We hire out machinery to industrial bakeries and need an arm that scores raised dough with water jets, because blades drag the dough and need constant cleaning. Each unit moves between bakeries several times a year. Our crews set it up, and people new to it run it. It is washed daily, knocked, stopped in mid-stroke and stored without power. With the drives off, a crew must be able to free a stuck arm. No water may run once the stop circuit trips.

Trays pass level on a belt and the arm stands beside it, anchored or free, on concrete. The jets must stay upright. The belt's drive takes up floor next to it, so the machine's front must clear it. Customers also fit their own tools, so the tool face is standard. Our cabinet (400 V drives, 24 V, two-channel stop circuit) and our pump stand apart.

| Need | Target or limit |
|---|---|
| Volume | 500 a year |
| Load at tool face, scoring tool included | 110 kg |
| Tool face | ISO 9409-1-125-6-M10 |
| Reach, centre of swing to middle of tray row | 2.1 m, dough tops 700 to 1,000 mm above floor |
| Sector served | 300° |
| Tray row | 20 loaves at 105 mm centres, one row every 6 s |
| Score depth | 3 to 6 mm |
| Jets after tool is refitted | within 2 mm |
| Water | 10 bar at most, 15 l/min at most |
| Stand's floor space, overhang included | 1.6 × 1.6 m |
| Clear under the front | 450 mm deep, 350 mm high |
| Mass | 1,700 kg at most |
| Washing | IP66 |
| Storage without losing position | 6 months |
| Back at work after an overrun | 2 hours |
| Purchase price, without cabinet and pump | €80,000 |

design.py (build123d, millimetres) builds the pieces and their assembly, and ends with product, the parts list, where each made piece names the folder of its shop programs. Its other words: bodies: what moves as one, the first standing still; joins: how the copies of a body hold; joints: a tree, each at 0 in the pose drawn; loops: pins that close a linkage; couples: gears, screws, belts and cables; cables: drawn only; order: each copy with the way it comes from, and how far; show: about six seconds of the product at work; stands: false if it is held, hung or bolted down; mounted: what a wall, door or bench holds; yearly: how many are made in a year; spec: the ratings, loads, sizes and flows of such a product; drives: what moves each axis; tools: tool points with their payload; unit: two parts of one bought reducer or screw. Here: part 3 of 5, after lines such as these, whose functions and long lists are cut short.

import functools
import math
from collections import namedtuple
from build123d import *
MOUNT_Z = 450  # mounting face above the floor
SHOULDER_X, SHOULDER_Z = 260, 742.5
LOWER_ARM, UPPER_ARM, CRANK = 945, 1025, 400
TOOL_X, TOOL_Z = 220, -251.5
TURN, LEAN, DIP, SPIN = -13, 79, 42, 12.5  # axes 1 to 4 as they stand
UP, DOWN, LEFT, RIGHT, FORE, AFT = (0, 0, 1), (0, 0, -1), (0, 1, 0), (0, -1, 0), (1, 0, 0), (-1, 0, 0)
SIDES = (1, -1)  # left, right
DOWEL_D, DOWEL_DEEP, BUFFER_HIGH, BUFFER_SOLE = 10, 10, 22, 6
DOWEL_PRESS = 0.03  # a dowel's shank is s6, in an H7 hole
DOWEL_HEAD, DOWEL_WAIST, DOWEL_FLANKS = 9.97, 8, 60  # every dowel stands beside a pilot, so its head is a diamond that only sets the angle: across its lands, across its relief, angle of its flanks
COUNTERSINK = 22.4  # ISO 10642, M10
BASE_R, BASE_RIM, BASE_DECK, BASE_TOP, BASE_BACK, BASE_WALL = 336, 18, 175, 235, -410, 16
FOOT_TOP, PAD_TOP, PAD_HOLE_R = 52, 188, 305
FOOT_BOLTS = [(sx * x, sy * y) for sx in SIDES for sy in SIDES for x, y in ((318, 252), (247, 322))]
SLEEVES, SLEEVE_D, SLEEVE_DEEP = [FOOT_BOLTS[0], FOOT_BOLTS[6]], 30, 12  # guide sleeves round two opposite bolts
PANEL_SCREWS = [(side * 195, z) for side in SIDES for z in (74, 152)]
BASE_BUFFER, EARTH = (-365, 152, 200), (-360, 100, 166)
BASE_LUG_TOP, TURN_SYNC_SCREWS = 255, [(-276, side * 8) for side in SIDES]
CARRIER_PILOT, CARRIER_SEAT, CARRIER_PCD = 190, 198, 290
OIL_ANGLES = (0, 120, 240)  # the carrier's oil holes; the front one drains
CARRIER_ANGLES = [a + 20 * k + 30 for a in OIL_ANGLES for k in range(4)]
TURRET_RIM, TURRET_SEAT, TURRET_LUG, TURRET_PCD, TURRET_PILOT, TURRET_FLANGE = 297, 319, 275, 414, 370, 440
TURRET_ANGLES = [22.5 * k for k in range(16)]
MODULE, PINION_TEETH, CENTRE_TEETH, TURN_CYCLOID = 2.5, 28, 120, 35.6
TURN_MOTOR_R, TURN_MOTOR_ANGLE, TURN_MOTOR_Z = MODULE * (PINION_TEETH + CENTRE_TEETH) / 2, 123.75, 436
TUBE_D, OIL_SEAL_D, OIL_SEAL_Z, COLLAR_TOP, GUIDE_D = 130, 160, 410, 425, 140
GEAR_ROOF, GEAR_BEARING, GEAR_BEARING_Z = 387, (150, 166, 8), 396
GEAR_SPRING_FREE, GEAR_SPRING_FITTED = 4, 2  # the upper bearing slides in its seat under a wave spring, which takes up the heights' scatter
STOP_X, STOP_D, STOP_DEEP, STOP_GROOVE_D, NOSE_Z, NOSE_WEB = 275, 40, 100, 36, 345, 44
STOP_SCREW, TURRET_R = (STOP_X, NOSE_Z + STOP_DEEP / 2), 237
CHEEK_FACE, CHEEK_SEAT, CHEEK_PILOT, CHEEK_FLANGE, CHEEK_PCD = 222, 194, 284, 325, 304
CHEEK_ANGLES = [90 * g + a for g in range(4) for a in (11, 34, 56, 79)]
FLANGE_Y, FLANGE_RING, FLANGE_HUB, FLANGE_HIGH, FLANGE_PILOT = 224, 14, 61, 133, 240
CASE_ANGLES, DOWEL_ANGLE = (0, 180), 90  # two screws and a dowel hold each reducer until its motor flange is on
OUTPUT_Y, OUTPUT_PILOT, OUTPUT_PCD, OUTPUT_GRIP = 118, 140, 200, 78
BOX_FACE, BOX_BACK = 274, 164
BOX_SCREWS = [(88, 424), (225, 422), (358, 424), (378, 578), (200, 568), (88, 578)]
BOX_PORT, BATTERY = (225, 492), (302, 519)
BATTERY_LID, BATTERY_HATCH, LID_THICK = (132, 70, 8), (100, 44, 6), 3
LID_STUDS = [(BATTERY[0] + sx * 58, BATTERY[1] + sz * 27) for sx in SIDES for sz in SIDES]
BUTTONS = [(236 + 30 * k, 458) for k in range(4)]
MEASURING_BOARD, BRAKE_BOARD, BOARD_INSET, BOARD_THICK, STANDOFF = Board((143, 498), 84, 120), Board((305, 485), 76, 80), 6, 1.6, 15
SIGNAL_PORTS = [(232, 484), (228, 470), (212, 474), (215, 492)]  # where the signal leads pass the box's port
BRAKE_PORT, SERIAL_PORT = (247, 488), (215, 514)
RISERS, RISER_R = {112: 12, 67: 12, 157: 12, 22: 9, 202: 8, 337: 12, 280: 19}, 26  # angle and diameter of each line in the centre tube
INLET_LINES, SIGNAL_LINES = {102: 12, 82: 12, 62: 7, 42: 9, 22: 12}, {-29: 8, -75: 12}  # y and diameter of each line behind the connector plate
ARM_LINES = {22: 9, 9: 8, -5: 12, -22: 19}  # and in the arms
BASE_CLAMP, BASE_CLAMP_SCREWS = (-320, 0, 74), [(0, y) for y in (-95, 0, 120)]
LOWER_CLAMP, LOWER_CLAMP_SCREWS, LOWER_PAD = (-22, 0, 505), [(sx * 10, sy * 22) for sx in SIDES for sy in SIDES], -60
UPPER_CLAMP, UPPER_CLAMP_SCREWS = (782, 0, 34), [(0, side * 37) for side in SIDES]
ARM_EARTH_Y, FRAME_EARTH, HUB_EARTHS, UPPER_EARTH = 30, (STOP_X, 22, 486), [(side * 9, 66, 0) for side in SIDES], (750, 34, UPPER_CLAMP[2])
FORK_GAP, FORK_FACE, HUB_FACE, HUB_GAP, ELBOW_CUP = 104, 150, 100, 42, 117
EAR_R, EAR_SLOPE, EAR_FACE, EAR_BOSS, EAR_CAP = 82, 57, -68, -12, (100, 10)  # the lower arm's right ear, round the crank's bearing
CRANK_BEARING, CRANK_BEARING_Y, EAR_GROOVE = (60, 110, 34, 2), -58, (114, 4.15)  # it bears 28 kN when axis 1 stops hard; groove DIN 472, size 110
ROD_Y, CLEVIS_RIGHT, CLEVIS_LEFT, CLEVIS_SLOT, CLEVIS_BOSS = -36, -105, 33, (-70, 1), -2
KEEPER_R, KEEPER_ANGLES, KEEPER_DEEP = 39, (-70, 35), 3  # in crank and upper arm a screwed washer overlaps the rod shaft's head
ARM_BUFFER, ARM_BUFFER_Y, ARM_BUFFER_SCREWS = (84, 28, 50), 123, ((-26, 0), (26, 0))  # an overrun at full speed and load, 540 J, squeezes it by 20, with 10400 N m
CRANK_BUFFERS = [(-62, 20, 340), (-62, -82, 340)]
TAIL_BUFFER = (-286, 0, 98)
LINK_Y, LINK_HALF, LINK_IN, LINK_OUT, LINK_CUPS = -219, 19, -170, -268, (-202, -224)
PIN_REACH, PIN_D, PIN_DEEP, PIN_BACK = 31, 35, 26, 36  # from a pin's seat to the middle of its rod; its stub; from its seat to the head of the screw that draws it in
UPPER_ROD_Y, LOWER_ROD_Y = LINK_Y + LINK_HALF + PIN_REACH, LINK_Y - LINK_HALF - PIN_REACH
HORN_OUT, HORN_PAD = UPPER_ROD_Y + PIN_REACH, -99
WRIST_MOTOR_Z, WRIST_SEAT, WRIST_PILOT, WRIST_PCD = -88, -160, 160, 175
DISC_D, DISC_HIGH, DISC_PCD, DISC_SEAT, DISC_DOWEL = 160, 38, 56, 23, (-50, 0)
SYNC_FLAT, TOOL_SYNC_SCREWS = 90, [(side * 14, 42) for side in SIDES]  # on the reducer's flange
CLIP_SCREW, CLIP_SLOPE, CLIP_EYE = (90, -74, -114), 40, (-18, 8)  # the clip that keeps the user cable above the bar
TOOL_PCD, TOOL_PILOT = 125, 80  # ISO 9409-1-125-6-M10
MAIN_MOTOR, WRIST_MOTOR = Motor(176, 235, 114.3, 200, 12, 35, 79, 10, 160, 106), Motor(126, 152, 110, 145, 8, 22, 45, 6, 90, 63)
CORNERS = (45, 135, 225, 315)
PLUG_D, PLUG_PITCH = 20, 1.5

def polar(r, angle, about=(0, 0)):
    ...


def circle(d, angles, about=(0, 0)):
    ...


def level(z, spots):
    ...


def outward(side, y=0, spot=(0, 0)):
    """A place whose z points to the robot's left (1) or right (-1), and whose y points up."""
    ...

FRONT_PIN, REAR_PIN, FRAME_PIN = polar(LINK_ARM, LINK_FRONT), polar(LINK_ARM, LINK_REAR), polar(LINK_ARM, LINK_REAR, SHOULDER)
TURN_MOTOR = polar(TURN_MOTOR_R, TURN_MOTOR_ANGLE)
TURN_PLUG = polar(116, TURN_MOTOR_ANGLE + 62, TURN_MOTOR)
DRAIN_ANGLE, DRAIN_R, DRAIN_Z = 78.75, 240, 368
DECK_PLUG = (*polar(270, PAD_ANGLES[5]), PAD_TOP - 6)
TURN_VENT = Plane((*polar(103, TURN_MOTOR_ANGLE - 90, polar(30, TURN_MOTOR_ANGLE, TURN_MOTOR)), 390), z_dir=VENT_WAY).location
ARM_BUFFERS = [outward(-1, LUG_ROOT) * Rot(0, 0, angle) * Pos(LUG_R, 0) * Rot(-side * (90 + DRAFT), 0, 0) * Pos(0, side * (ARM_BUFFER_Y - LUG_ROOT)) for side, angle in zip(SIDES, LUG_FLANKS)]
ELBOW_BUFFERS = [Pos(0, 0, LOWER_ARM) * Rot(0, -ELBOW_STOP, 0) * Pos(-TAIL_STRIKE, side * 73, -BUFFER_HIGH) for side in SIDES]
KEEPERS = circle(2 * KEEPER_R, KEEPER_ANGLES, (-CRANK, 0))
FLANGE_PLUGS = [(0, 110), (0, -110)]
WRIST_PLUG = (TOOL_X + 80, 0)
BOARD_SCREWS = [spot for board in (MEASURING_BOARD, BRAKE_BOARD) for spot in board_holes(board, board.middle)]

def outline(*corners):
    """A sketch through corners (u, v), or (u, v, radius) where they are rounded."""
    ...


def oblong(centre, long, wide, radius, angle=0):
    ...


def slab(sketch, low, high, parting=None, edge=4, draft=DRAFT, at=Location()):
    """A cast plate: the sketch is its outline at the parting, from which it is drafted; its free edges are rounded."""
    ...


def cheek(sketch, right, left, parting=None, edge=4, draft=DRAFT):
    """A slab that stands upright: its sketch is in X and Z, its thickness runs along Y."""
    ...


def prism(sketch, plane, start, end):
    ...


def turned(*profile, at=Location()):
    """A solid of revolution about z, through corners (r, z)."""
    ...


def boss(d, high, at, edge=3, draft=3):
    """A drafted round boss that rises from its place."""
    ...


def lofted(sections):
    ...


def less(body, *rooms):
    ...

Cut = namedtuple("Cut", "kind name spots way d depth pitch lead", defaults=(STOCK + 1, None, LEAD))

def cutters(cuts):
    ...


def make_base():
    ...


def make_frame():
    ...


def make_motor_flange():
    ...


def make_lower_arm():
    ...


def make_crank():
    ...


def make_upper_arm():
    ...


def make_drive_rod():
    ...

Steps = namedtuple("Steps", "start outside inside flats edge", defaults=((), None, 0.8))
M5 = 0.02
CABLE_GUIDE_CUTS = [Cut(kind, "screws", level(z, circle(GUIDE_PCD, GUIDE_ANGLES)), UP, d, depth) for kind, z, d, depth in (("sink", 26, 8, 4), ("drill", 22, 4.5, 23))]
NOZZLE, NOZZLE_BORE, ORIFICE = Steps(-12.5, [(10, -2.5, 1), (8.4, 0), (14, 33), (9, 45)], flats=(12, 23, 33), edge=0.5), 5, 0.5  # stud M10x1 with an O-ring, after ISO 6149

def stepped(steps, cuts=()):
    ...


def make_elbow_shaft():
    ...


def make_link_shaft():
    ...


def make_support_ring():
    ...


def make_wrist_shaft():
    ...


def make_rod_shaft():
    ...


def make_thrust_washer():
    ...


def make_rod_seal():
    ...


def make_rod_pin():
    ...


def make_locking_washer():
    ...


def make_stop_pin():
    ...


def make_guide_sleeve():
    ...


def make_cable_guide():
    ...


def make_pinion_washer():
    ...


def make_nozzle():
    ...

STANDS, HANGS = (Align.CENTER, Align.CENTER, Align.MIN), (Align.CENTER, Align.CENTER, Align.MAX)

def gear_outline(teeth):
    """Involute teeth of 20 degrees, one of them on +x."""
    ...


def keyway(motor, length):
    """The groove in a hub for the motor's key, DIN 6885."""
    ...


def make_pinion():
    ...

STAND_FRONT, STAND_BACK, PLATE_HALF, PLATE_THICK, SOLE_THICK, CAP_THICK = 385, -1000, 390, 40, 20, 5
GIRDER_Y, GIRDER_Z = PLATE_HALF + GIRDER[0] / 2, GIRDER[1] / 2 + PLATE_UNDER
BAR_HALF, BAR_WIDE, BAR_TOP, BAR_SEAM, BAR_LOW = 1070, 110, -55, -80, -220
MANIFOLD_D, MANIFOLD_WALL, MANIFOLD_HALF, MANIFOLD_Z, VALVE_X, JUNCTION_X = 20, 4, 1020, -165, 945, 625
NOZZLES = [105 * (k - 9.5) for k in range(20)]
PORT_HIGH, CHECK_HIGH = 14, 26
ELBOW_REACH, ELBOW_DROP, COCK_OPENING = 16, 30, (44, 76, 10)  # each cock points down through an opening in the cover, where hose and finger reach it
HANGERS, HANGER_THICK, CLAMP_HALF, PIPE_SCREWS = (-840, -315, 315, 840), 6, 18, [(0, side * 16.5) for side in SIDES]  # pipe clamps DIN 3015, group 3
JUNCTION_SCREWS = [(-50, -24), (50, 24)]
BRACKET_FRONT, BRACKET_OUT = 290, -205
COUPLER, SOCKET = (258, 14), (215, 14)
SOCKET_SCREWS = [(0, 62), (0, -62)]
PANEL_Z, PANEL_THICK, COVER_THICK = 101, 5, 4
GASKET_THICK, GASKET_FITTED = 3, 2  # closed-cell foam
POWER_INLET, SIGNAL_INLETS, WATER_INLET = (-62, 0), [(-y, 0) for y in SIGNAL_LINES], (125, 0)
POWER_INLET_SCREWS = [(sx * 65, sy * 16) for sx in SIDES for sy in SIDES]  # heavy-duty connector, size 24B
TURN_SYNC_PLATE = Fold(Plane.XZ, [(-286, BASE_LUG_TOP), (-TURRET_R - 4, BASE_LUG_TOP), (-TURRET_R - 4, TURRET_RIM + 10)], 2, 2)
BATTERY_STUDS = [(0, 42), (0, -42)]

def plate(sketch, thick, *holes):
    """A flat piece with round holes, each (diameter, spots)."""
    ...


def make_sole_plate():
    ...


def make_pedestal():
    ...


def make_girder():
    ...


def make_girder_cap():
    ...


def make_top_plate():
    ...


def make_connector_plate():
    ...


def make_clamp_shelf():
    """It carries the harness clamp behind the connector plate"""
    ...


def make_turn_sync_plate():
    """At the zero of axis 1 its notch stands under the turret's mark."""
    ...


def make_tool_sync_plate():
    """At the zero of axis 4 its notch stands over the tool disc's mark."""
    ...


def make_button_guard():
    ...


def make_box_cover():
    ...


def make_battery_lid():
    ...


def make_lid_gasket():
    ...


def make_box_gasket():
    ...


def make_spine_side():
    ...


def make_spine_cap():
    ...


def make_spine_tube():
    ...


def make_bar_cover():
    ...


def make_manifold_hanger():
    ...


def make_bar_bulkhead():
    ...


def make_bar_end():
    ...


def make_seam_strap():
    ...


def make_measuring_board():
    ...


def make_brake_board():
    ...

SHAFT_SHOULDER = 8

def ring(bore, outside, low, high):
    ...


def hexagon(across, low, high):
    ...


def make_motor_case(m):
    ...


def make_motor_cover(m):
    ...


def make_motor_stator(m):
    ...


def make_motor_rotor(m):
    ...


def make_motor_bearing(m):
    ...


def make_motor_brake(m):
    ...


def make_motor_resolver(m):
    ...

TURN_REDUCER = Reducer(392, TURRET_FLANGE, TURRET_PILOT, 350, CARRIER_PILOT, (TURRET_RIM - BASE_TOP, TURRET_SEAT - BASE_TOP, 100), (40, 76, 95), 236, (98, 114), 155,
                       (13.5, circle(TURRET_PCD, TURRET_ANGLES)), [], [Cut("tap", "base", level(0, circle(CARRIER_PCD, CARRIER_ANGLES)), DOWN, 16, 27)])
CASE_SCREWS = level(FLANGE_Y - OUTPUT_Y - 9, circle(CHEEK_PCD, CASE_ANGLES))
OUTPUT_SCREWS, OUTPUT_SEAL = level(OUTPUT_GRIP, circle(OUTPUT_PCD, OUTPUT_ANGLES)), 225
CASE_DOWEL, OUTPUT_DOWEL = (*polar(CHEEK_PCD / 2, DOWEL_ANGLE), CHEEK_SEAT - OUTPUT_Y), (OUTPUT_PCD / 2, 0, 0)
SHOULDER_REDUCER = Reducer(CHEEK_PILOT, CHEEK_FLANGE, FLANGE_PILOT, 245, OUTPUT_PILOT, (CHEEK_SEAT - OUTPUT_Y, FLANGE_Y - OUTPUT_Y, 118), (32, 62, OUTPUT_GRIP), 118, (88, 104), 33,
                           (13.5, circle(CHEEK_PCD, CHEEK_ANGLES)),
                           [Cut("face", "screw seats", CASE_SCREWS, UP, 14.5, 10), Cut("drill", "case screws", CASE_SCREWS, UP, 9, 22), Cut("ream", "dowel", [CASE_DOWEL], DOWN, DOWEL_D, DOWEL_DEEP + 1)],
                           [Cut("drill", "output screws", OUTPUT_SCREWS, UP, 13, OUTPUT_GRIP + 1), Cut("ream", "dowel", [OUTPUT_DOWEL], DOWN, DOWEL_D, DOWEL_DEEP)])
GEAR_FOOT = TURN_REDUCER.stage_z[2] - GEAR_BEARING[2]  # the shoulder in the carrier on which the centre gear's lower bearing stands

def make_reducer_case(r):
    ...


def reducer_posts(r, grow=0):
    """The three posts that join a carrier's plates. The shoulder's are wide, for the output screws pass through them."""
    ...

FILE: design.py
def make_reducer_carrier(r):
    low, high, top = r.stage_z
    with BuildPart() as carrier:
        add(stepped(Steps(-6, [(r.pilot - 0.02, 0), (r.carrier, low)])))
        add(ring(r.pinion + 4, r.carrier, high, top))
        add(reducer_posts(r))
        add(cutters(r.carrier_cuts), mode=Mode.SUBTRACT)
        if r is SHOULDER_REDUCER:
            add(ring(OUTPUT_SEAL - 1, OUTPUT_SEAL + 7, -1, 2.4), mode=Mode.SUBTRACT)
        if r is TURN_REDUCER:  # centre tube for the harness
            Cylinder(TUBE_D / 2, OIL_SEAL_Z + 2 - BASE_TOP, align=STANDS)
            Hole(TUBE_D / 2 - 6)
            add(ring(*GEAR_BEARING[:2], GEAR_FOOT, top), mode=Mode.SUBTRACT)
        with Locations(*level(low, circle(r.cranks, (0, 120, 240)))):
            Cylinder(0.06 * r.carrier, top, align=STANDS, mode=Mode.SUBTRACT)
    return carrier.part


def make_reducer_gears(r):
    """Three crankshafts with their spur gears, and the two cycloid discs that they swing."""
    low, high, _ = r.stage_z
    with BuildPart() as gears:
        for side, z in ((1, low + 1), (-1, (low + high) / 2 + 0.5)):
            add(Pos(side * 1.5, 0) * ring(r.pinion + 4, r.carrier - 4, z, z + (high - low) / 2 - 1.5))
        add(reducer_posts(r, 3), mode=Mode.SUBTRACT)
        for d, start in ((0.12 * r.carrier, low), (r.cranks - r.pinion - 1, r.gears_z[0])):
            with Locations(*level(start, circle(r.cranks, (0, 120, 240)))):
                Cylinder(d / 2, r.gears_z[1] - start, align=STANDS)
    return gears.part


def make_centre_gear():
    """Its shoulders lie between two bearings: the reducer's own below, and the frame's above."""
    seat = GEAR_BEARING_Z - GEAR_BEARING[2] - BASE_TOP
    with BuildPart() as gear:
        extrude(Plane.XY.offset(seat - 30) * gear_outline(CENTRE_TEETH), 24, dir=UP)
        add(stepped(Steps(GEAR_FOOT, [(GEAR_BEARING[0] + M5, GEAR_FOOT + GEAR_BEARING[2]), (TURN_REDUCER.pinion, seat), (GEAR_BEARING[0] + M5, seat + GEAR_BEARING[2])], edge=0.5)))
        Hole(TUBE_D / 2 + 1)
    return gear.part


SHOULDER_INPUT, TOOL_INPUT = 144, 42  # lengths of the input gears


def make_input_gear(m, r, length):
    deep = m.reach - SHAFT_SHOULDER + 1
    return less(stepped(Steps(0, [(m.shaft + 15, min(deep + 10, length - 14)), (r.pinion, length)], [(m.shaft + 0.02, deep), (9, length)])), keyway(m, deep - 5))


# ======== Bought: bearings, seals, fasteners and fittings

def rolling_rows(bore, outside, wide, rows, play):
    """What the rolling elements sweep: a torus for balls, a band of a sphere for two rows of barrel rollers."""
    if rows == 1:
        return Pos(0, 0, wide / 2) * Solid.make_torus((bore + outside) / 4, 0.15 * (outside - bore) - play)
    return Pos(0, 0, wide / 2) * Solid.make_sphere(0.09 * bore + 0.41 * outside - play)


def make_bearing_outer(bore, outside, wide, rows=1):
    return less(ring(0.3 * bore + 0.7 * outside, outside, 0, wide), rolling_rows(bore, outside, wide, rows, 0))


def make_bearing_inner(bore, outside, wide, rows=1):
    """The inner ring, with its balls or rollers as smooth bands"""
    with BuildPart() as inner:
        add([ring(bore + 2, outside, wide * (k + 0.1) / rows, wide * (k + 0.9) / rows) for k in range(rows)])
        add(rolling_rows(bore, outside, wide, rows, 0.04), mode=Mode.INTERSECT)
        add(ring(bore, 0.7 * bore + 0.3 * outside, 0, wide))
    return inner.part


def make_taper_cup(bore, outside, wide):
    """The outer ring; its back lies on z = 0."""
    race = 0.15 * bore + 0.35 * outside
    return turned((race, 0), (outside / 2, 0, 1), (outside / 2, 0.76 * wide), (race + 0.15 * wide, 0.76 * wide))


def make_taper_cone(bore, outside, wide):
    """The inner ring with its rollers; its back lies on z = wide."""
    race, rib = 0.15 * bore + 0.35 * outside - 0.04, 0.3 * bore + 0.2 * outside
    return turned((bore / 2, 0), (rib - 2, 0), (rib - 2, 0.1 * wide), (race + 0.0197 * wide, 0.1 * wide), (race + 0.15 * wide, 0.76 * wide), (rib, 0.84 * wide), (rib, wide), (bore / 2, wide, 1))


def make_lip_seal(bore, outside, wide):
    r, big = bore / 2, outside / 2
    return turned((r + 1, 0), (big, 0), (big, wide), (big - 1.5, wide), (big - 1.5, 2), (r + 3, 2), (r + 2.5, wide - 1), (r, wide - 1), (r, wide - 3))


def make_gear_spring():
    """A split ring with eight waves."""
    thick, r = 0.8, GEAR_BEARING[1] / 2 - 1.6
    swing = (GEAR_SPRING_FITTED + 0.2 - thick) / 2
    return lofted([Plane.XZ.rotated((0, 0, a)) * Pos(r, GEAR_SPRING_FITTED / 2 + swing * math.sin(math.radians(8 * a))) * Face.make_rect(2.8, thick) for a in (k * 360 / 64 for k in range(64))])


def make_v_ring():
    """Its bore is 2 % under the shaft, on to which it is stretched."""
    return turned((34.3, 8), (41, 8), (41, 3), (37, 2.8), (41.5, 0.6), (41, 0), (40, 0), (34.3, 2.3))


def make_t_ring():
    return turned((36.5, 3.5), (44.5, 3.5), (44.5, 0), (47.5, 0), (47.5, 12), (44.5, 12), (44.5, 5), (36.5, 5))


def make_cap(d, high):
    return turned((0, 0), (d / 2, 0, 1), (d / 2, -high), (d / 2 - 2, -high), (d / 2 - 2, -2), (0, -2))


def make_o_ring(bore, cord=3):
    with BuildPart() as seal:
        Torus((bore + cord) / 2, cord / 2)
    return seal.part


def make_lock_nut(d, outside, high):
    with BuildPart() as nut:
        add(turned((d / 2, 0), (outside / 2 - 3.5, 0), (outside / 2, 2.5), (outside / 2, high, 1), (d / 2, high)))
        with PolarLocations(outside / 2, 4):
            Box(5, 6, 3 * high, mode=Mode.SUBTRACT)
    return nut.part


HEADS = {4: (7, 3), 6: (10, 5), 8: (13, 6), 10: (16, 8), 12: (18, 10), 14: (21, 12), 16: (24, 14)}  # ISO 4762: head and key


def make_cap_screw(d, length):
    head, key = HEADS[d]
    return less(stepped(Steps(-length, [(d, 0), (head, d)], edge=0.06 * d)), hexagon(key, 0.45 * d, d))


def make_countersunk_screw(length):
    return less(turned((0, 0), (COUNTERSINK / 2, 0), (5, -6.2), (5, 1 - length), (4, -length), (0, -length)), hexagon(6, -4.4, 0))


def make_dowel():
    """A diamond pin. Its round shank is pressed in below z = 0; its head is relieved along x, which points at the pilot."""
    half = DOWEL_WAIST / 2
    tip = half / math.tan(math.radians(DOWEL_FLANKS / 2))
    with BuildPart() as dowel:
        add(stepped(Steps(0, [(DOWEL_HEAD, DOWEL_DEEP)], edge=1)))
        with BuildSketch():
            Polygon((half, 0), (0, tip), (-half, 0), (0, -tip))
        extrude(amount=DOWEL_DEEP, mode=Mode.INTERSECT)
        add(stepped(Steps(-DOWEL_DEEP, [(DOWEL_D + DOWEL_PRESS, 0)], edge=1)))
    return dowel.part


def make_set_screw():
    return less(stepped(Steps(-25, [(10, 0)], edge=0.6)), hexagon(5, -5, 0))


def make_end_screw():
    return less(turned((0, -10), (2.4, -10), (3, -9.4), (3, 0), (5.25, 0), (5.25, 1.2, 1.5), (2.4, 3.3), (0, 3.3)), hexagon(4, 1.2, 3.3))


def make_keeper_screw():
    return less(turned((0, -16), (3.4, -16), (4, -15.4), (4, 0), (7, 0), (7, 1.6, 2), (3, 4.4), (0, 4.4)), hexagon(5, 1.8, 4.4))


def make_circlip(groove, wide):
    r = groove[0] / 2
    with BuildPart() as clip:
        with BuildSketch():
            Circle(r)
            with Locations((1.4, 0)):
                Circle(r - wide, mode=Mode.SUBTRACT)
            with Locations((r - wide - 0.5, 0)):
                Rectangle(6, 26)  # the lugs
                Rectangle(3 * wide, 11, mode=Mode.SUBTRACT)
                with GridLocations(1, 18, 1, 2):
                    Circle(1.5, mode=Mode.SUBTRACT)
        extrude(amount=groove[1] - 0.15)
    return clip.part


GREASE_NIPPLE_D = 6  # thread, major diameter
GREASE_NIPPLE_DEEP = 5.5  # length of the thread
GREASE_NIPPLE_AF = 7  # hexagon, across flats
GREASE_NIPPLE_BODY = 3  # height of the hexagon
GREASE_NIPPLE_ANGLE = 0  # the head's lean from the thread's axis
GREASE_NIPPLE_Z = 3  # height at which the head's axis leaves the thread's
GREASE_NIPPLE_OUT = 0  # along the head's axis to its foot
GREASE_NIPPLE_HEAD = 6.5  # diameter of the head's bead, which the coupler grips


def make_grease_nipple_nipple():
    lean = math.radians(GREASE_NIPPLE_ANGLE)
    along = (math.sin(lean), 0, math.cos(lean))
    with BuildPart() as nipple:
        Cylinder(GREASE_NIPPLE_D / 2, GREASE_NIPPLE_DEEP, align=(Align.CENTER, Align.CENTER, Align.MAX))
        chamfer(nipple.edges().group_by(Axis.Z)[0], 0.6)
        with BuildSketch():
            RegularPolygon(GREASE_NIPPLE_AF / 2, 6, major_radius=False, rotation=30)  # a flat faces +x
        extrude(amount=GREASE_NIPPLE_BODY)
        with BuildSketch(Plane(origin=(0, 0, GREASE_NIPPLE_Z), x_dir=(along[2], 0, -along[0]), z_dir=(0, -1, 0))):  # half the head
            f = GREASE_NIPPLE_OUT
            Polygon((0, 0), (3, 0), (3, f), (2.45, f + 1.4), (2.45, f + 2.8), (GREASE_NIPPLE_HEAD / 2, f + 3.8), (GREASE_NIPPLE_HEAD / 2, f + 4.9), (1.6, f + 7.5), (0, f + 7.5), align=None)
        revolve(axis=Axis((0, 0, GREASE_NIPPLE_Z), along))
        with Locations(Plane(origin=(0, 0, GREASE_NIPPLE_Z), x_dir=(along[2], 0, -along[0]), z_dir=along).offset(GREASE_NIPPLE_OUT + 7.5)):
            Cylinder(1, 1, mode=Mode.SUBTRACT)
            with Locations((0, 0, -0.9)):
                Sphere(0.9)  # the ball that closes it
        with Locations((0, 0, -GREASE_NIPPLE_DEEP)):
            Cylinder(1.25, GREASE_NIPPLE_DEEP + GREASE_NIPPLE_Z, align=(Align.CENTER, Align.CENTER, Align.MIN), mode=Mode.SUBTRACT)
    return nipple.part


def make_relief_valve():
    """It is drawn shut."""
    with BuildPart() as valve:
        add([stepped(Steps(-GREASE_NIPPLE_DEEP, [(GREASE_NIPPLE_D, 7)], edge=0.5)), hexagon(8, 0, 4)])
        add(ring(0, 3, -GREASE_NIPPLE_DEEP, 4), mode=Mode.SUBTRACT)
    return valve.part


def make_grease_plug():
    return less(stepped(Steps(-8, [(10, 0), (14, 3)], edge=0.5)), hexagon(5, -2, 3))


def make_foot_bolt():
    with BuildPart() as bolt:
        add(hexagon(30, 0, 12.5))
        add(turned((0, 0), (18, 0), (18, 10.2), (14.5, 12.5), (0, 12.5)), mode=Mode.INTERSECT)
        Cylinder(10, 90, align=HANGS)
    return bolt.part


def make_oil_plug():
    return less(stepped(Steps(-14, [(PLUG_D, 0), (25, 4)])), hexagon(10, -3.5, 4))


def make_buffer(long, wide, high, slope, screw, screws):
    """A polyurethane block, bonded to a steel sole."""
    with BuildPart() as block:
        extrude(oblong((0, 0), long, wide, wide / 5), BUFFER_SOLE)
        add(slab(oblong((0, 0), long, wide, wide / 5), BUFFER_SOLE, high, BUFFER_SOLE, wide / 22, slope))
        with Locations(*level(high, screws)):
            CounterBoreHole(0.55 * screw, HEADS[screw][0] / 2 + 0.5, high - BUFFER_SOLE)
    return block.part


def make_panel_nut(d, across):
    return less(hexagon(across, 0, 4), ring(0, d, 0, 4))


def make_signal_inlet():
    return stepped(Steps(-20, [(25, 0), (34, 4), (27, 24)], [(12, 8), (21, 24)]))


def make_water_coupler():
    with BuildPart() as coupler:
        add(stepped(Steps(-28, [(12, -14), (20, 8), (24, 42), (16, 52)])))
        add(hexagon(24, 0, 8))
        Hole(4)
    return coupler.part


def make_hose_elbow():
    """It is screwed on to the coupler's stem; its barb points along x."""
    barb = Plane.YZ.shift_origin((0, 0, -40)).location
    with BuildPart() as elbow:
        add([hexagon(19, -50, -18), barb * ring(0, 13, 0, 36)])
        add([ring(0, 12, -28, -18), ring(0, 8, -44, -18), barb * ring(0, 7, 0, 36)], mode=Mode.SUBTRACT)
    return elbow.part


def make_hose_swivel():
    """It lets the hose turn with axis 1; its two halves are drawn as one"""
    with BuildPart() as swivel:
        add([hexagon(22, -52, -18), ring(0, 13, -SWIVEL_END, -52)])
        add([ring(0, 12, -28, -18), ring(0, 8, -SWIVEL_END, -18)], mode=Mode.SUBTRACT)
    return swivel.part

def make_supply_valve():
    """It sits on the inlet coupler's stem and carries the swivel; it is drawn open"""
    with BuildPart() as valve:
        add([prism(oblong((0, 0), 30, 30, 3), Plane.XY, -14 - SUPPLY_LONG, -18), ring(0, 12, -28 - SUPPLY_LONG, -28)])
        add(prism(oblong((0, SUPPLY_LEAD[2]), 30, 30, 5), Plane.XZ, -56, -14))  # coil
        add([ring(0, 12, -28, -18), ring(0, 7, -28 - SUPPLY_LONG, -18)], mode=Mode.SUBTRACT)
    return valve.part


SUPPLY_LONG, SUPPLY_LEAD = 44, (-15, 44, -38)
SWIVEL_END, HOOD_DEEP = 76, 56
HOOD_CUTS = [Cut("tap", "power inlet", level(0, POWER_INLET_SCREWS), UP, 4, 12)]
HOOD_EARTH, HOOD_VALVE = ((x, 24, -36) for x in (-EARTH[1] - POWER_INLET[0], 30))


def make_inlet_hood():
    """It closes the power inlet's back, with a gland for each lead"""
    glands = [(Pos(-y - POWER_INLET[0], 0, -HOOD_DEEP) * Rot(180, 0, 0), d) for y, d in INLET_LINES.items()] + [(Pos(spot) * Rot(-90, 0, 0), 5) for spot in (HOOD_EARTH, HOOD_VALVE)]
    with BuildPart() as hood:
        add(slab(oblong((0, 0), 138, 50, 5), -HOOD_DEEP, 0, 0, 3, 0.5))
        extrude(oblong((0, 0), 118, 42, 4), 4 - HOOD_DEEP, mode=Mode.SUBTRACT)
        add([at * boss(d + 7, 12, Pos(0, 0, -1), 1.5) for at, d in glands])
        add([at * ring(0, d, -5, 12) for at, d in glands] + cutters(HOOD_CUTS), mode=Mode.SUBTRACT)
    return hood.part


def make_power_inlet():
    with BuildPart() as inlet:
        add(plate(oblong((0, 0), 140, 44, 4), 5, (4.5, POWER_INLET_SCREWS)))
        extrude(oblong((0, 0), 118, 42, 5), 28)
        extrude(oblong((0, 0), 104, 34, 3), -22)
        extrude(Plane.XY.offset(14) * oblong((0, 0), 108, 34, 3), 14, mode=Mode.SUBTRACT)
        with Locations((0, 0, 14)), GridLocations(8, 14, 12, 2):
            Cylinder(1.25, 10, align=STANDS)
    return inlet.part


def make_button():
    return stepped(Steps(-30, [(16, -16), (19, 0), (25, 9), (18, 15)]))


def make_standoff():
    with BuildPart() as standoff:
        add(hexagon(7, 0, STANDOFF))
        Cylinder(2, 8, align=HANGS)
        add(ring(0, 4, STANDOFF - 8, STANDOFF), mode=Mode.SUBTRACT)
    return standoff.part


def make_battery():
    with BuildPart() as battery:
        add(plate(oblong((0, 0), 20, 96, 5), 3, (4.5, BATTERY_STUDS)))
        add(slab(oblong((0, 0), 40, 70, 8), 0, 38, 0))
    return battery.part


def make_weld_stud():
    return stepped(Steps(0, [(4, 12)], edge=0.4))


def make_battery_nut():
    with BuildPart() as nut:
        add([hexagon(7, 0, 3.2), boss(6.6, 1.8, Pos(0, 0, 3.2), 0, 15)])
        Hole(2)
    return nut.part


def make_earth_lug():
    return plate(oblong((-6, 0), 24, 11, 5), 1, (6.4, [(0, 0)]))


def make_port_grommet():
    """It closes the board box's port, and is 4 % larger."""
    with BuildPart() as grommet:
        extrude(oblong(BOX_PORT, 75, 75, 36), 16)
        extrude(oblong(BOX_PORT, 82, 82, 40), -3)
        for d, spots in ((8, [*SIGNAL_PORTS, SERIAL_PORT]), (7, [BRAKE_PORT])):
            with Locations(*spots):
                Hole(d / 2)
    return grommet.part


def make_harness_grommet():
    """It grips the harness in the cable guide, so that it twists over the 0.64 m down to the base's clamp."""
    with BuildPart() as grommet:
        add(stepped(Steps(0, [(123, 14), (130, 17)])))
        Hole(3.5)
        for angle, d in RISERS.items():
            with Locations(polar(RISER_R, angle)):
                Hole(d / 2)
    return grommet.part


# Length along the lines; y of its ends; height; height of the lines; the lines; its holes.
Clamp = namedtuple("Clamp", "long ends high middle lines cuts")
BASE_BLOCK = Clamp(20, (-104, 129), 54, PANEL_Z - BASE_CLAMP[2], INLET_LINES | SIGNAL_LINES, [Cut("drill", "screws", level(54, BASE_CLAMP_SCREWS), UP, 6.6, 55)])
LOWER_BLOCK = Clamp(34, (-43, 43), 46, 30, {**ARM_LINES, ARM_EARTH_Y: 4}, [Cut("tap", "screws", level(0, LOWER_CLAMP_SCREWS), DOWN, 6, 14)])
UPPER_BLOCK = Clamp(20, (-43, 43), 32, 16, ARM_LINES, [Cut("drill", "screws", level(32, UPPER_CLAMP_SCREWS), UP, 6.6, 33)])


def make_harness_clamp(c):
    """Its two halves are drawn as one"""
    with BuildPart() as clamp:
        extrude(oblong((0, sum(c.ends) / 2), c.long, c.ends[1] - c.ends[0], 4), c.high)
        add(cutters(c.cuts), mode=Mode.SUBTRACT)
        for y, d in c.lines.items():
            with Locations((0, y, c.middle)):
                Cylinder(d / 2, c.long + 2, rotation=(0, 90, 0), mode=Mode.SUBTRACT)
    return clamp.part


def make_cable_clip():
    with BuildPart() as clip:
        add(plate(oblong((0, -6), 15, 26, 3), 1.6, (6.4, [(0, 0)])))
        add(Pos(0, *CLIP_EYE) * Rot(0, 90, 0) * ring(12, 15.6, -7.5, 7.5))
    return clip.part


def make_weld_socket(d, seal):
    with BuildPart() as socket:
        add(stepped(Steps(-4, [(18, PORT_HIGH)], [(d, PORT_HIGH - 2.5), (seal, PORT_HIGH)], edge=0.3)))
        with Locations((0, 0, -MANIFOLD_D / 2)):
            Cylinder(MANIFOLD_D / 2, 20, rotation=(0, 90, 0), mode=Mode.SUBTRACT)
    return socket.part


def make_check_valve():
    """It is drawn open, without its diaphragm and screen"""
    with BuildPart() as valve:
        add([hexagon(17, 0, CHECK_HIGH), ring(0, 10, NOZZLE.start, 0)])
        add([ring(0, d, low, CHECK_HIGH) for d, low in ((NOZZLE_BORE, NOZZLE.start), (10, CHECK_HIGH - PORT_HIGH), (10.9, CHECK_HIGH - 2.5))], mode=Mode.SUBTRACT)
    return valve.part


def make_flush_elbow():
    """Its stud points to -x, its socket down."""
    with BuildPart() as elbow:
        add([Plane.YZ * ring(0, 14, -10, ELBOW_REACH), Plane.YZ * hexagon(19, 0, 5), prism(oblong((ELBOW_REACH, 0), 20, 20, 4), Plane.XY, -ELBOW_DROP, 10)])
        add([Plane.YZ * ring(0, 8, -10, ELBOW_REACH), *[Pos(ELBOW_REACH, 0) * ring(0, d, -ELBOW_DROP, top) for d, top in ((9, 5), (14, 13 - ELBOW_DROP))]], mode=Mode.SUBTRACT)
    return elbow.part


def make_flush_cock():
    """It stands shut."""
    with BuildPart() as cock:
        add([hexagon(19, 0, 30), stepped(Steps(-10, [(14, 30), (11, 44)]))])
        add(prism(oblong((6, 15), 26, 10, 4), Plane.XZ, -20, -9))  # lever
        add([ring(0, 8, -10, 10), ring(0, 8, 20, 44)], mode=Mode.SUBTRACT)
    return cock.part


def make_pipe_clamp():
    """One of its two halves."""
    with BuildPart() as half:
        add(Pos(0, 0, 0.3) * plate(oblong((0, 0), 30, 50, 4), CLAMP_HALF - 0.3, (6.6, PIPE_SCREWS)))
        Cylinder(MANIFOLD_D / 2, 32, rotation=(0, 90, 0), mode=Mode.SUBTRACT)
    return half.part


def gland(at):
    return [at * hexagon(22, -2, 8), at * ring(0, 19, 8, 14), at * hexagon(20, 14, 22), at * boss(19, 6, Pos(0, 0, 21))]


SOCKET_LONG, PLUG_END = 180, 275
SOCKET_CUTS = [Cut("tap", "bracket", level(0, SOCKET_SCREWS), DOWN, 6, 12)]
JUNCTION_CUTS = [Cut("tap", "bar", level(0, JUNCTION_SCREWS), DOWN, 6, 12)]


def make_tool_socket():
    with BuildPart() as socket:
        extrude(oblong((0, 0), 56, 148, 6), 22)
        add(slab(oblong((0, 0), 52, 140, 9), 0, SOCKET_LONG, 0, draft=0.5))
        add([prism(oblong((0, side * 52), 55, 6, 2), Plane.XY, 0, SOCKET_LONG - 40) for side in SIDES])  # ribs
        add(gland(Pos(0, -68, SOCKET_LONG - 28) * Rot(90, 0, 0)))
        add(cutters(SOCKET_CUTS), mode=Mode.SUBTRACT)
    return socket.part


def make_tool_plug():
    with BuildPart() as hood:
        add(slab(oblong((0, 0), 48, 124, 12), SOCKET_LONG, PLUG_END, SOCKET_LONG, 7, 2))
        add(prism(oblong((0, 0), 50, 96, 3), Plane.XY, SOCKET_LONG + 42, SOCKET_LONG + 48))  # ribs
        add(gland(Pos(0, -58, PLUG_END - 25) * Rot(90, 0, 0)))
    return hood.part


def make_plug_lever():
    with BuildPart() as lever:
        add(Pos(0, 0, SOCKET_LONG) * prism(outline((24, -28, 8), (52, -32, 8), (80, 8, 14), (80, 50, 4), (68, 50, 4), (60, 16, 6), (24, 6, 8)), Plane.YZ, -30, 30))
        add([boss(16, 4, Pos(side * 29, 40, SOCKET_LONG - 12) * Rot(0, side * 90, 0), 1.5) for side in SIDES])  # heads of its pivots
        add(slab(oblong((0, 0), 52, 140, 9), 0, PLUG_END, 0, draft=0.5), mode=Mode.SUBTRACT)
    return lever.part


def make_junction_box():
    with BuildPart() as box:
        add(prism(oblong((0, 75), 150, 150, 5), Plane.XZ, -32, 42))
        add(cheek(oblong((0, 77), 154, 152, 7), 31, 48, 31, 2))  # lid
        add([boss(15, 4, outward(1, 47, (sx * 56, 77 + sz * 56)), 1.5) for sx in SIDES for sz in SIDES])
        add(gland(Pos(0, 0, 150)))
        add(cutters(JUNCTION_CUTS), mode=Mode.SUBTRACT)
    return box.part


def make_grommet():
    return stepped(Steps(-5, [(16.4, 0), (22, 3)], [(12, 3)]))


def make_water_valve():
    with BuildPart() as valve:
        extrude(oblong((0, 0), 30, 30, 3), 36)
        add(stepped(Steps(-13.5, [(12, 10), (16, 52)])))
        add(prism(oblong((0, 20), 30, 30, 5), Plane.YZ, -56, -14))  # coil
        Hole(3.5)
    return valve.part


def make_latch():
    with BuildPart() as latch:
        extrude(oblong((0, -28), 26, 46, 3), 1.5)
        add(prism(outline((-8, 1), (-8, 11, 3), (-30, 12, 8), (-62, 6), (-62, 4), (-46, 4), (-42, 1)), Plane.YZ, -9, 9))  # lever
        add(less(prism(oblong((0, -7), 26, 48, 6), Plane.XY, 5, 8), prism(oblong((0, -5), 20, 38, 3), Plane.XY, 4, 9)))  # bail
    return latch.part


def make_latch_keeper():
    return prism(outline((3, 0), (16, 0), (16, 1.5), (14, 1.5), (14, 8), (17, 9), (17, 10.5), (11.5, 10, 1), (11.5, 1.5), (3, 1.5)), Plane.YZ, -6.5, 6.5)


# ======== The links as they stand

BASE = Pos(0, 0, MOUNT_Z) * Rot(0, 0, -90)
FRAME = BASE * Rot(0, 0, TURN)
CHEEKS = FRAME * Pos(SHOULDER_X, 0, SHOULDER_Z)
LOWER = CHEEKS * Rot(0, LEAN, 0)
LEVER = CHEEKS * Rot(0, DIP, 0)
LINK = LOWER * Pos(0, 0, LOWER_ARM) * Rot(0, -LEAN, 0)
UPPER = LINK * Rot(0, DIP, 0)
WRIST = UPPER * Pos(UPPER_ARM, 0, 0) * Rot(0, -DIP, 0)
TOOL = WRIST * Pos(TOOL_X, 0, TOOL_Z) * Rot(0, 0, SPIN)

PANEL = BASE * Pos(BASE_BACK, 0, PANEL_Z) * Rot(0, 0, -90) * Rot(90, 0, 0)
COVER = FRAME * outward(-1, BOX_FACE + GASKET_FITTED + COVER_THICK)  # z points into the box
LID = COVER * Pos(0, 0, -GASKET_FITTED - LID_THICK)
CELL = LID * Pos(*BATTERY, LID_THICK) * Rot(0, 0, 90)
BOARD_Y = BOX_BACK + STANDOFF
BOARDS = [FRAME * outward(1, BOARD_Y, board.middle) for board in (MEASURING_BOARD, BRAKE_BOARD)]
FLANGES = [CHEEKS * outward(side, side * FLANGE_Y) for side in SIDES]
CASES = [CHEEKS * outward(side, side * OUTPUT_Y) for side in SIDES]
CARRIERS = [at * outward(side, side * OUTPUT_Y) * Rot(0, 0, DOWEL_ANGLE) for at, side in zip((LOWER, LEVER), SIDES)]
MOTORS = [FRAME * Pos(*TURN_MOTOR, TURN_MOTOR_Z) * Rot(0, 0, TURN_MOTOR_ANGLE), *[at * Pos(0, 0, FLANGE_HIGH) for at in FLANGES]]
TOOL_MOTOR = WRIST * Pos(TOOL_X, 0, WRIST_MOTOR_Z)
GEARS = [at * Pos(0, 0, -SHAFT_SHOULDER) * Rot(180, 0, 0) for at in (*MOTORS, TOOL_MOTOR)]
TOOL_CASE = WRIST * Pos(TOOL_X, 0, TOOL_Z + DISC_HIGH)
ELBOWS = [UPPER * outward(side) for side in SIDES]
LINK_BEARINGS = [UPPER * outward(side, y) for side, y in zip(SIDES, LINK_CUPS)]
PIVOTS = [UPPER * outward(side, 0, (UPPER_ARM, 0)) for side in SIDES]
CLEVISES = [at * Pos(-CRANK, 0, 0) for at in (LEVER, UPPER)]
KEEPER_SEATS = [at * outward(-1, CLEVIS_RIGHT + KEEPER_DEEP, spot) for at, spot in zip((LEVER, UPPER), KEEPERS)]
PINS = [FRAME * outward(-1, LOWER_ROD_Y + PIN_REACH, FRAME_PIN), LINK * outward(-1, LOWER_ROD_Y + PIN_REACH, REAR_PIN),
        LINK * outward(1, UPPER_ROD_Y - PIN_REACH, FRONT_PIN), WRIST * outward(-1, HORN_OUT, FRONT_PIN)]
LOWER_ROD, UPPER_ROD = FRAME * outward(-1, LOWER_ROD_Y, FRAME_PIN) * Rot(0, 0, 90 - LEAN), LINK * outward(-1, UPPER_ROD_Y, FRONT_PIN) * Rot(0, 0, -DIP)
HORN_SOCKET = WRIST * outward(-1, BRACKET_OUT, SOCKET)
COUPLERS = [PANEL * Pos(*WATER_INLET, PANEL_THICK), WRIST * outward(-1, BRACKET_OUT, COUPLER)]
HOSE_ELBOW, HOOD = COUPLERS[1] * Rot(0, 0, 208), PANEL * Pos(POWER_INLET)
FLIP = Rot(180, 0, 0)
NOZZLE_PORTS = [TOOL * Pos(x, 0, MANIFOLD_Z - MANIFOLD_D / 2) * FLIP for x in NOZZLES]
VALVE_PORT = TOOL * Pos(VALVE_X, 0, MANIFOLD_Z + MANIFOLD_D / 2)
VALVE = VALVE_PORT * Pos(0, 0, PORT_HIGH)
BUFFERS = [BASE * Pos(BASE_BUFFER), *[LOWER * Pos(spot) * Rot(0, -90, 0) for spot in CRANK_BUFFERS], UPPER * Pos(TAIL_BUFFER), *[LOWER * at for at in ELBOW_BUFFERS]]
EARTH_LUGS = [BASE * Pos(EARTH) * FLIP, FRAME * Pos(FRAME_EARTH) * Rot(0, 0, -90), *[LOWER * Pos(spot) * outward(-1) * Rot(0, 0, side * 90) for spot, side in zip(HUB_EARTHS, SIDES)], UPPER * Pos(UPPER_EARTH)]
LOWER_GRIP = LOWER * Pos(LOWER_CLAMP) * Rot(0, 90, 0)
BAR_ENDS = [TOOL * Rot(0, 0, angle) * Plane.YZ.offset(BAR_HALF).location for angle in (0, 180)]
FLUSH_ELBOWS = [TOOL * Rot(0, 0, angle) * Pos(MANIFOLD_HALF, 0, MANIFOLD_Z) for angle in (0, 180)]
DOWELS = [TOOL * Pos(TOOL_PCD / 2, 0, 2) * FLIP, TOOL * Pos(*DISC_DOWEL, DISC_HIGH), *[at * Pos(OUTPUT_DOWEL) * FLIP for at in CARRIERS], *[at * Pos(CASE_DOWEL) * Rot(0, 0, DOWEL_ANGLE) for at in CASES]]
PLUGS = [BASE * Pos(200, 0, 217) * Rot(0, 90, 0), FRAME * Pos(*TURN_PLUG, TURN_MOTOR_Z), FRAME * Rot(0, 0, DRAIN_ANGLE) * Pos(DRAIN_R, 0, DRAIN_Z) * Rot(0, 90, 0),
         *[at * Pos(*spot, FLANGE_HUB) for at in FLANGES for spot in FLANGE_PLUGS], WRIST * Pos(*WRIST_PLUG, WRIST_MOTOR_Z), TOOL * Rot(0, 0, 60) * Pos(DISC_D / 2, 0, DISC_HIGH / 2) * Rot(0, 90, 0),
         FRAME * TURN_VENT]
ELBOW_BEARING, LINK_BEARING, WRIST_BEARING, DRIVE_BEARING, ROD_BEARING = (60, 95, 23), (50, 80, 20), (40, 68, 19), (50, 90, 23, 2), (35, 72, 23, 2)


def lift(z):
    return Pos(0, 0, z)


if __name__ == "__main__":
    girder, girder_cap, motor_flange, support_ring, wrist_shaft = make_girder(), make_girder_cap(), make_motor_flange(), make_support_ring(), make_wrist_shaft()
    rod_shaft, thrust_washer, rod_seal, rod_pin, locking_washer = make_rod_shaft(), make_thrust_washer(), make_rod_seal(), make_rod_pin(), make_locking_washer()
    spine_side, bar_cover, bar_end, seam_strap, manifold_hanger, nozzle = make_spine_side(), make_bar_cover(), make_bar_end(), make_seam_strap(), make_manifold_hanger(), make_nozzle()
    guide_sleeve, bar_bulkhead, spine_cap, spine_tube = make_guide_sleeve(), make_bar_bulkhead(), make_spine_cap(), make_spine_tube()
    one = functools.cache(lambda make, *sizes: make(*sizes))  # a bought piece is modelled once
    screw = functools.partial(one, make_cap_screw)
    assembly = Compound(children=[
        BASE * lift(-MOUNT_Z) * make_sole_plate(),  # Sole plate-1
        BASE * make_pedestal(),  # Pedestal-1
        *[BASE * Pos(0, side * GIRDER_Y, GIRDER_Z) * girder for side in SIDES],  # Girder
        *[BASE * Pos(x, side * GIRDER_Y, GIRDER_Z) * Plane.YZ.location * girder_cap for x in (STAND_FRONT - CAP_THICK, STAND_BACK - CAP_THICK) for side in SIDES],  # Girder cap
        BASE * make_top_plate(),  # Top plate-1
        *[BASE * Pos(spot) * guide_sleeve for spot in SLEEVES],  # Guide sleeve
        BASE * make_base(),  # Base-1
        BASE * Pos(DECK_PLUG) * one(make_oil_plug),  # Deck plug-1
        *[BASE * Pos(*spot, FOOT_TOP) * one(ring, 21, 37, 0, 3) for spot in FOOT_BOLTS],  # Foot washer
        *[BASE * Pos(*spot, FOOT_TOP + 3) * one(make_foot_bolt) for spot in FOOT_BOLTS],  # Foot bolt
        PANEL * make_connector_plate(),  # Connector plate-1
        *[PANEL * Pos(y, z - PANEL_Z, PANEL_THICK) * screw(6, 16) for y, z in PANEL_SCREWS],  # Panel screw
        PANEL * Pos(*POWER_INLET, PANEL_THICK) * make_power_inlet(),  # Power inlet-1
        HOOD * make_inlet_hood(),  # Inlet hood-1
        *[HOOD * Pos(*spot, PANEL_THICK + 5) * screw(4, 20) for spot in POWER_INLET_SCREWS],  # Inlet screw
        BASE * lift(BASE_CLAMP[2] - PANEL_THICK) * make_clamp_shelf(),  # Clamp shelf-1
        BASE * Pos(BASE_CLAMP) * make_harness_clamp(BASE_BLOCK),  # Base clamp-1
        *[BASE * Pos(BASE_CLAMP) * Pos(*spot, BASE_BLOCK.high) * screw(6, 60) for spot in BASE_CLAMP_SCREWS],  # Base clamp screw
        *[PANEL * Pos(*spot, PANEL_THICK) * one(make_signal_inlet) for spot in SIGNAL_INLETS],  # Signal inlet
        *[PANEL * Pos(*spot, -4) * one(make_panel_nut, 25, 30) for spot in SIGNAL_INLETS],  # Inlet nut
        *[at * one(make_water_coupler) for at in COUPLERS],  # Water coupler
        *[at * lift(-9) * one(make_panel_nut, 20, 24) for at in COUPLERS],  # Coupler nut
        *[BASE * Pos(*spot, BASE_TOP - 1.2) * one(make_o_ring, 24) for spot in circle(CARRIER_PCD, OIL_ANGLES)],  # Base O-ring
        *[at * one(make_earth_lug) for at in EARTH_LUGS],  # Earth lug
        *[at * lift(1) * screw(6, 8) for at in EARTH_LUGS],  # Earth screw
        BASE * make_turn_sync_plate(),  # Turn sync plate-1
        TOOL_CASE * outward(1, SYNC_FLAT) * make_tool_sync_plate(),  # Tool sync plate-1
        *[at * Pos(*spot, TURN_SYNC_PLATE.thick) * screw(4, 8) for at, spots in ((BASE * lift(BASE_LUG_TOP), TURN_SYNC_SCREWS), (TOOL_CASE * outward(1, SYNC_FLAT), TOOL_SYNC_SCREWS)) for spot in spots],  # Sync screw
        BASE * lift(BASE_TOP) * make_reducer_carrier(TURN_REDUCER),  # Turn reducer carrier-1
        BASE * lift(BASE_TOP) * make_reducer_gears(TURN_REDUCER),  # Turn reducer cycloid set-1
        BASE * lift(BASE_TOP + GEAR_FOOT) * make_bearing_outer(*GEAR_BEARING),  # Turn reducer bearing outer ring-1
        FRAME * lift(BASE_TOP + GEAR_FOOT) * make_bearing_inner(*GEAR_BEARING),  # Turn reducer bearing inner ring-1
        FRAME * lift(BASE_TOP) * make_reducer_case(TURN_REDUCER),  # Turn reducer case-1
        FRAME * lift(BASE_TOP) * Rot(0, 0, TURN_MOTOR_ANGLE + 180 / CENTRE_TEETH) * make_centre_gear(),  # Centre gear-1
        FRAME * lift(TURRET_SEAT + 6) * make_o_ring(365),  # Turret O-ring-1
        *[BASE * Pos(*spot, CARRIER_SEAT) * FLIP * screw(16, 60) for spot in circle(CARRIER_PCD, CARRIER_ANGLES)],  # Carrier screw
        *[FRAME * Pos(*spot, TURRET_LUG) * FLIP * screw(12, 60) for spot in circle(TURRET_PCD, TURRET_ANGLES)],  # Turret screw
        FRAME * make_frame(),  # Frame-1
        FRAME * lift(GEAR_BEARING_Z) * FLIP * make_bearing_outer(*GEAR_BEARING),  # Gear bearing outer ring-1
        FRAME * lift(GEAR_BEARING_Z) * FLIP * make_bearing_inner(*GEAR_BEARING),  # Gear bearing inner ring-1
        FRAME * lift(GEAR_BEARING_Z) * make_gear_spring(),  # Gear spring-1
        FRAME * lift(OIL_SEAL_Z) * FLIP * make_lip_seal(TUBE_D, OIL_SEAL_D, 12),  # Oil seal-1
        FRAME * lift(COLLAR_TOP) * make_cable_guide(),  # Cable guide-1
        *[FRAME * lift(COLLAR_TOP) * Pos(spot) * screw(4, 30) for spot in CABLE_GUIDE_CUTS[1].spots],  # Guide screw
        FRAME * lift(COLLAR_TOP) * make_harness_grommet(),  # Harness grommet-1
        FRAME * Pos(STOP_X, 0, NOSE_Z) * FLIP * make_stop_pin(),  # Stop pin-1
        FRAME * outward(-1, -STOP_GROOVE_D / 2, STOP_SCREW) * lift(25) * make_set_screw(),  # Set screw-1
        *[at * one(make_motor_case, MAIN_MOTOR) for at in MOTORS],  # Motor case
        *[at * one(make_motor_stator, MAIN_MOTOR) for at in MOTORS],  # Motor stator
        *[at * one(make_motor_rotor, MAIN_MOTOR) for at in MOTORS],  # Motor rotor
        *[at * lift(z) * one(make_motor_bearing, MAIN_MOTOR) for at in MOTORS for z in (6, 0.57 * MAIN_MOTOR.length)],  # Motor bearing
        *[at * one(make_motor_brake, MAIN_MOTOR) for at in MOTORS],  # Motor brake
        *[at * one(make_motor_resolver, MAIN_MOTOR) for at in MOTORS],  # Motor resolver
        *[at * one(make_motor_cover, MAIN_MOTOR) for at in MOTORS],  # Motor cover
        *[at * lift(-4) * one(make_o_ring, 109) for at in MOTORS],  # Motor O-ring
        GEARS[0] * make_pinion(),  # Pinion-1
        GEARS[0] * lift(72) * make_pinion_washer(),  # Pinion washer-1
        *[at * screw(8, 20) for at in (GEARS[0] * lift(76), GEARS[3] * lift(TOOL_INPUT))],  # Pinion screw
        *[at * make_input_gear(MAIN_MOTOR, SHOULDER_REDUCER, SHOULDER_INPUT) for at in GEARS[1:3]],  # Shoulder input gear
        *[at * lift(SHOULDER_INPUT) * screw(8, 90) for at in GEARS[1:3]],  # Input gear screw
        *[at * Pos(*spot, 18) * screw(12, 35) for at in MOTORS for spot in circle(MAIN_MOTOR.pcd, CORNERS)],  # Motor screw
        *[at * make_reducer_case(SHOULDER_REDUCER) for at in CASES],  # Shoulder reducer case
        *[at * make_reducer_carrier(SHOULDER_REDUCER) for at in CARRIERS],  # Shoulder reducer carrier
        *[at * make_reducer_gears(SHOULDER_REDUCER) for at in CARRIERS],  # Shoulder reducer cycloid set
        *[at * lift(6) * one(make_o_ring, 235) for at in FLANGES],  # Flange O-ring
        *[at * motor_flange for at in FLANGES],  # Motor flange
        *[at * Pos(*spot, FLANGE_RING) * screw(12, 65) for at in FLANGES for spot in circle(CHEEK_PCD, CHEEK_ANGLES)],  # Cheek screw
        *[at * Pos(spot) * screw(8, 35) for at in CASES for spot in CASE_SCREWS],  # Case screw
        *[at * lift(1.2) * one(make_o_ring, OUTPUT_SEAL) for at in CARRIERS],  # Output O-ring
        *[at * Pos(spot) * screw(12, 100) for at in CARRIERS for spot in OUTPUT_SCREWS],  # Output screw
        COVER * make_box_cover(),  # Box cover-1
        COVER * Pos(0, BUTTONS[0][1] + 18) * Rot(-90, 0, 0) * make_button_guard(),  # Button guard-1
        COVER * lift(COVER_THICK - (GASKET_THICK - GASKET_FITTED) / 2) * make_box_gasket(),  # Box gasket-1
        *[COVER * Pos(spot) * FLIP * screw(6, 16) for spot in BOX_SCREWS],  # Cover screw
        *[COVER * Pos(spot) * FLIP * one(make_button) for spot in BUTTONS],  # Brake button
        *[COVER * Pos(*spot, COVER_THICK) * Rot(0, 0, 30) * one(make_panel_nut, 19, 22) for spot in BUTTONS],  # Button nut
        LID * make_battery_lid(),  # Battery lid-1
        LID * lift(LID_THICK - (GASKET_THICK - GASKET_FITTED) / 2) * make_lid_gasket(),  # Lid gasket-1
        *[COVER * Pos(spot) * FLIP * one(make_weld_stud) for spot in LID_STUDS],  # Lid stud
        *[LID * Pos(spot) * FLIP * one(make_battery_nut) for spot in LID_STUDS],  # Lid nut
        CELL * make_battery(),  # Battery-1
        *[CELL * Pos(spot) * one(make_weld_stud) for spot in BATTERY_STUDS],  # Weld stud
        *[CELL * Pos(*spot, 3) * one(make_battery_nut) for spot in BATTERY_STUDS],  # Battery nut
        FRAME * outward(-1, BOX_BACK) * make_port_grommet(),  # Port grommet-1
        BOARDS[0] * make_measuring_board(),  # Measuring board-1
        BOARDS[1] * make_brake_board(),  # Brake board-1
        *[FRAME * outward(1, BOX_BACK, spot) * one(make_standoff) for spot in BOARD_SCREWS],  # Standoff
        *[FRAME * outward(1, BOARD_Y + BOARD_THICK, spot) * screw(4, 8) for spot in BOARD_SCREWS],  # Board screw
        LOWER * make_lower_arm(),  # Lower arm-1
        LEVER * make_crank(),  # Crank-1

        LOWER * outward(1, CRANK_BEARING_Y) * make_bearing_outer(*CRANK_BEARING),  # Crank bearing outer ring-1
        LEVER * outward(1, CRANK_BEARING_Y) * make_bearing_inner(*CRANK_BEARING),  # Crank bearing inner ring-1
        LOWER * outward(-1, CRANK_BEARING_Y) * make_circlip(EAR_GROOVE, 7.6),  # Crank circlip-1
        LOWER * outward(1, EAR_BOSS - 1) * make_cap(*EAR_CAP),  # Crank cap-1
        *[LOWER * at * one(make_buffer, *ARM_BUFFER, 2, 6, ARM_BUFFER_SCREWS) for at in ARM_BUFFERS],  # Arm buffer
        *[LOWER * at * Pos(*spot, BUFFER_SOLE) * screw(6, 16) for at in ARM_BUFFERS for spot in ARM_BUFFER_SCREWS],  # Arm buffer screw
        *[at * one(make_buffer, 44, 44, BUFFER_HIGH, 15, 8, ((0, 0),)) for at in BUFFERS],  # Buffer
        *[at * lift(BUFFER_SOLE) * screw(8, 16) for at in BUFFERS],  # Buffer screw
        LOWER_GRIP * make_harness_clamp(LOWER_BLOCK),  # Arm clamp-1
        *[LOWER_GRIP * Pos(*spot, LOWER_PAD - LOWER_CLAMP[0]) * FLIP * screw(6, 50) for spot in LOWER_CLAMP_SCREWS],  # Arm clamp screw
        UPPER * make_upper_arm(),  # Upper arm-1
        UPPER * Pos(UPPER_CLAMP) * make_harness_clamp(UPPER_BLOCK),  # Harness clamp-1
        *[UPPER * Pos(UPPER_CLAMP) * Pos(*spot, UPPER_BLOCK.high) * screw(6, 40) for spot in UPPER_CLAMP_SCREWS],  # Clamp screw
        ELBOWS[0] * make_elbow_shaft(),  # Elbow shaft-1
        ELBOWS[1] * make_link_shaft(),  # Link shaft-1
        *[at * lift(ELBOW_CUP) * one(make_taper_cup, *ELBOW_BEARING) for at in ELBOWS],  # Elbow bearing outer ring
        *[at * lift(ELBOW_CUP) * one(make_taper_cone, *ELBOW_BEARING) for at in ELBOWS],  # Elbow bearing inner ring
        *[at * lift(z) * one(make_v_ring) for z in (ELBOW_CUP - 9, FORK_FACE - 8) for at in ELBOWS],  # V-ring
        *[at * lift(FORK_FACE - 13) * one(make_t_ring) for at in ELBOWS],  # T-ring
        *[at * support_ring for at in ELBOWS],  # Support ring
        *[at * lift(154) * one(make_lock_nut, 60, 80, 11) for at in ELBOWS],  # Elbow nut
        CLEVISES[0] * Rot(0, LEAN - DIP, 0) * outward(-1, ROD_Y) * Rot(0, 0, 90) * make_drive_rod(),  # Drive rod-1
        *[at * outward(1, CLEVIS_RIGHT) * rod_shaft for at in CLEVISES],  # Rod shaft
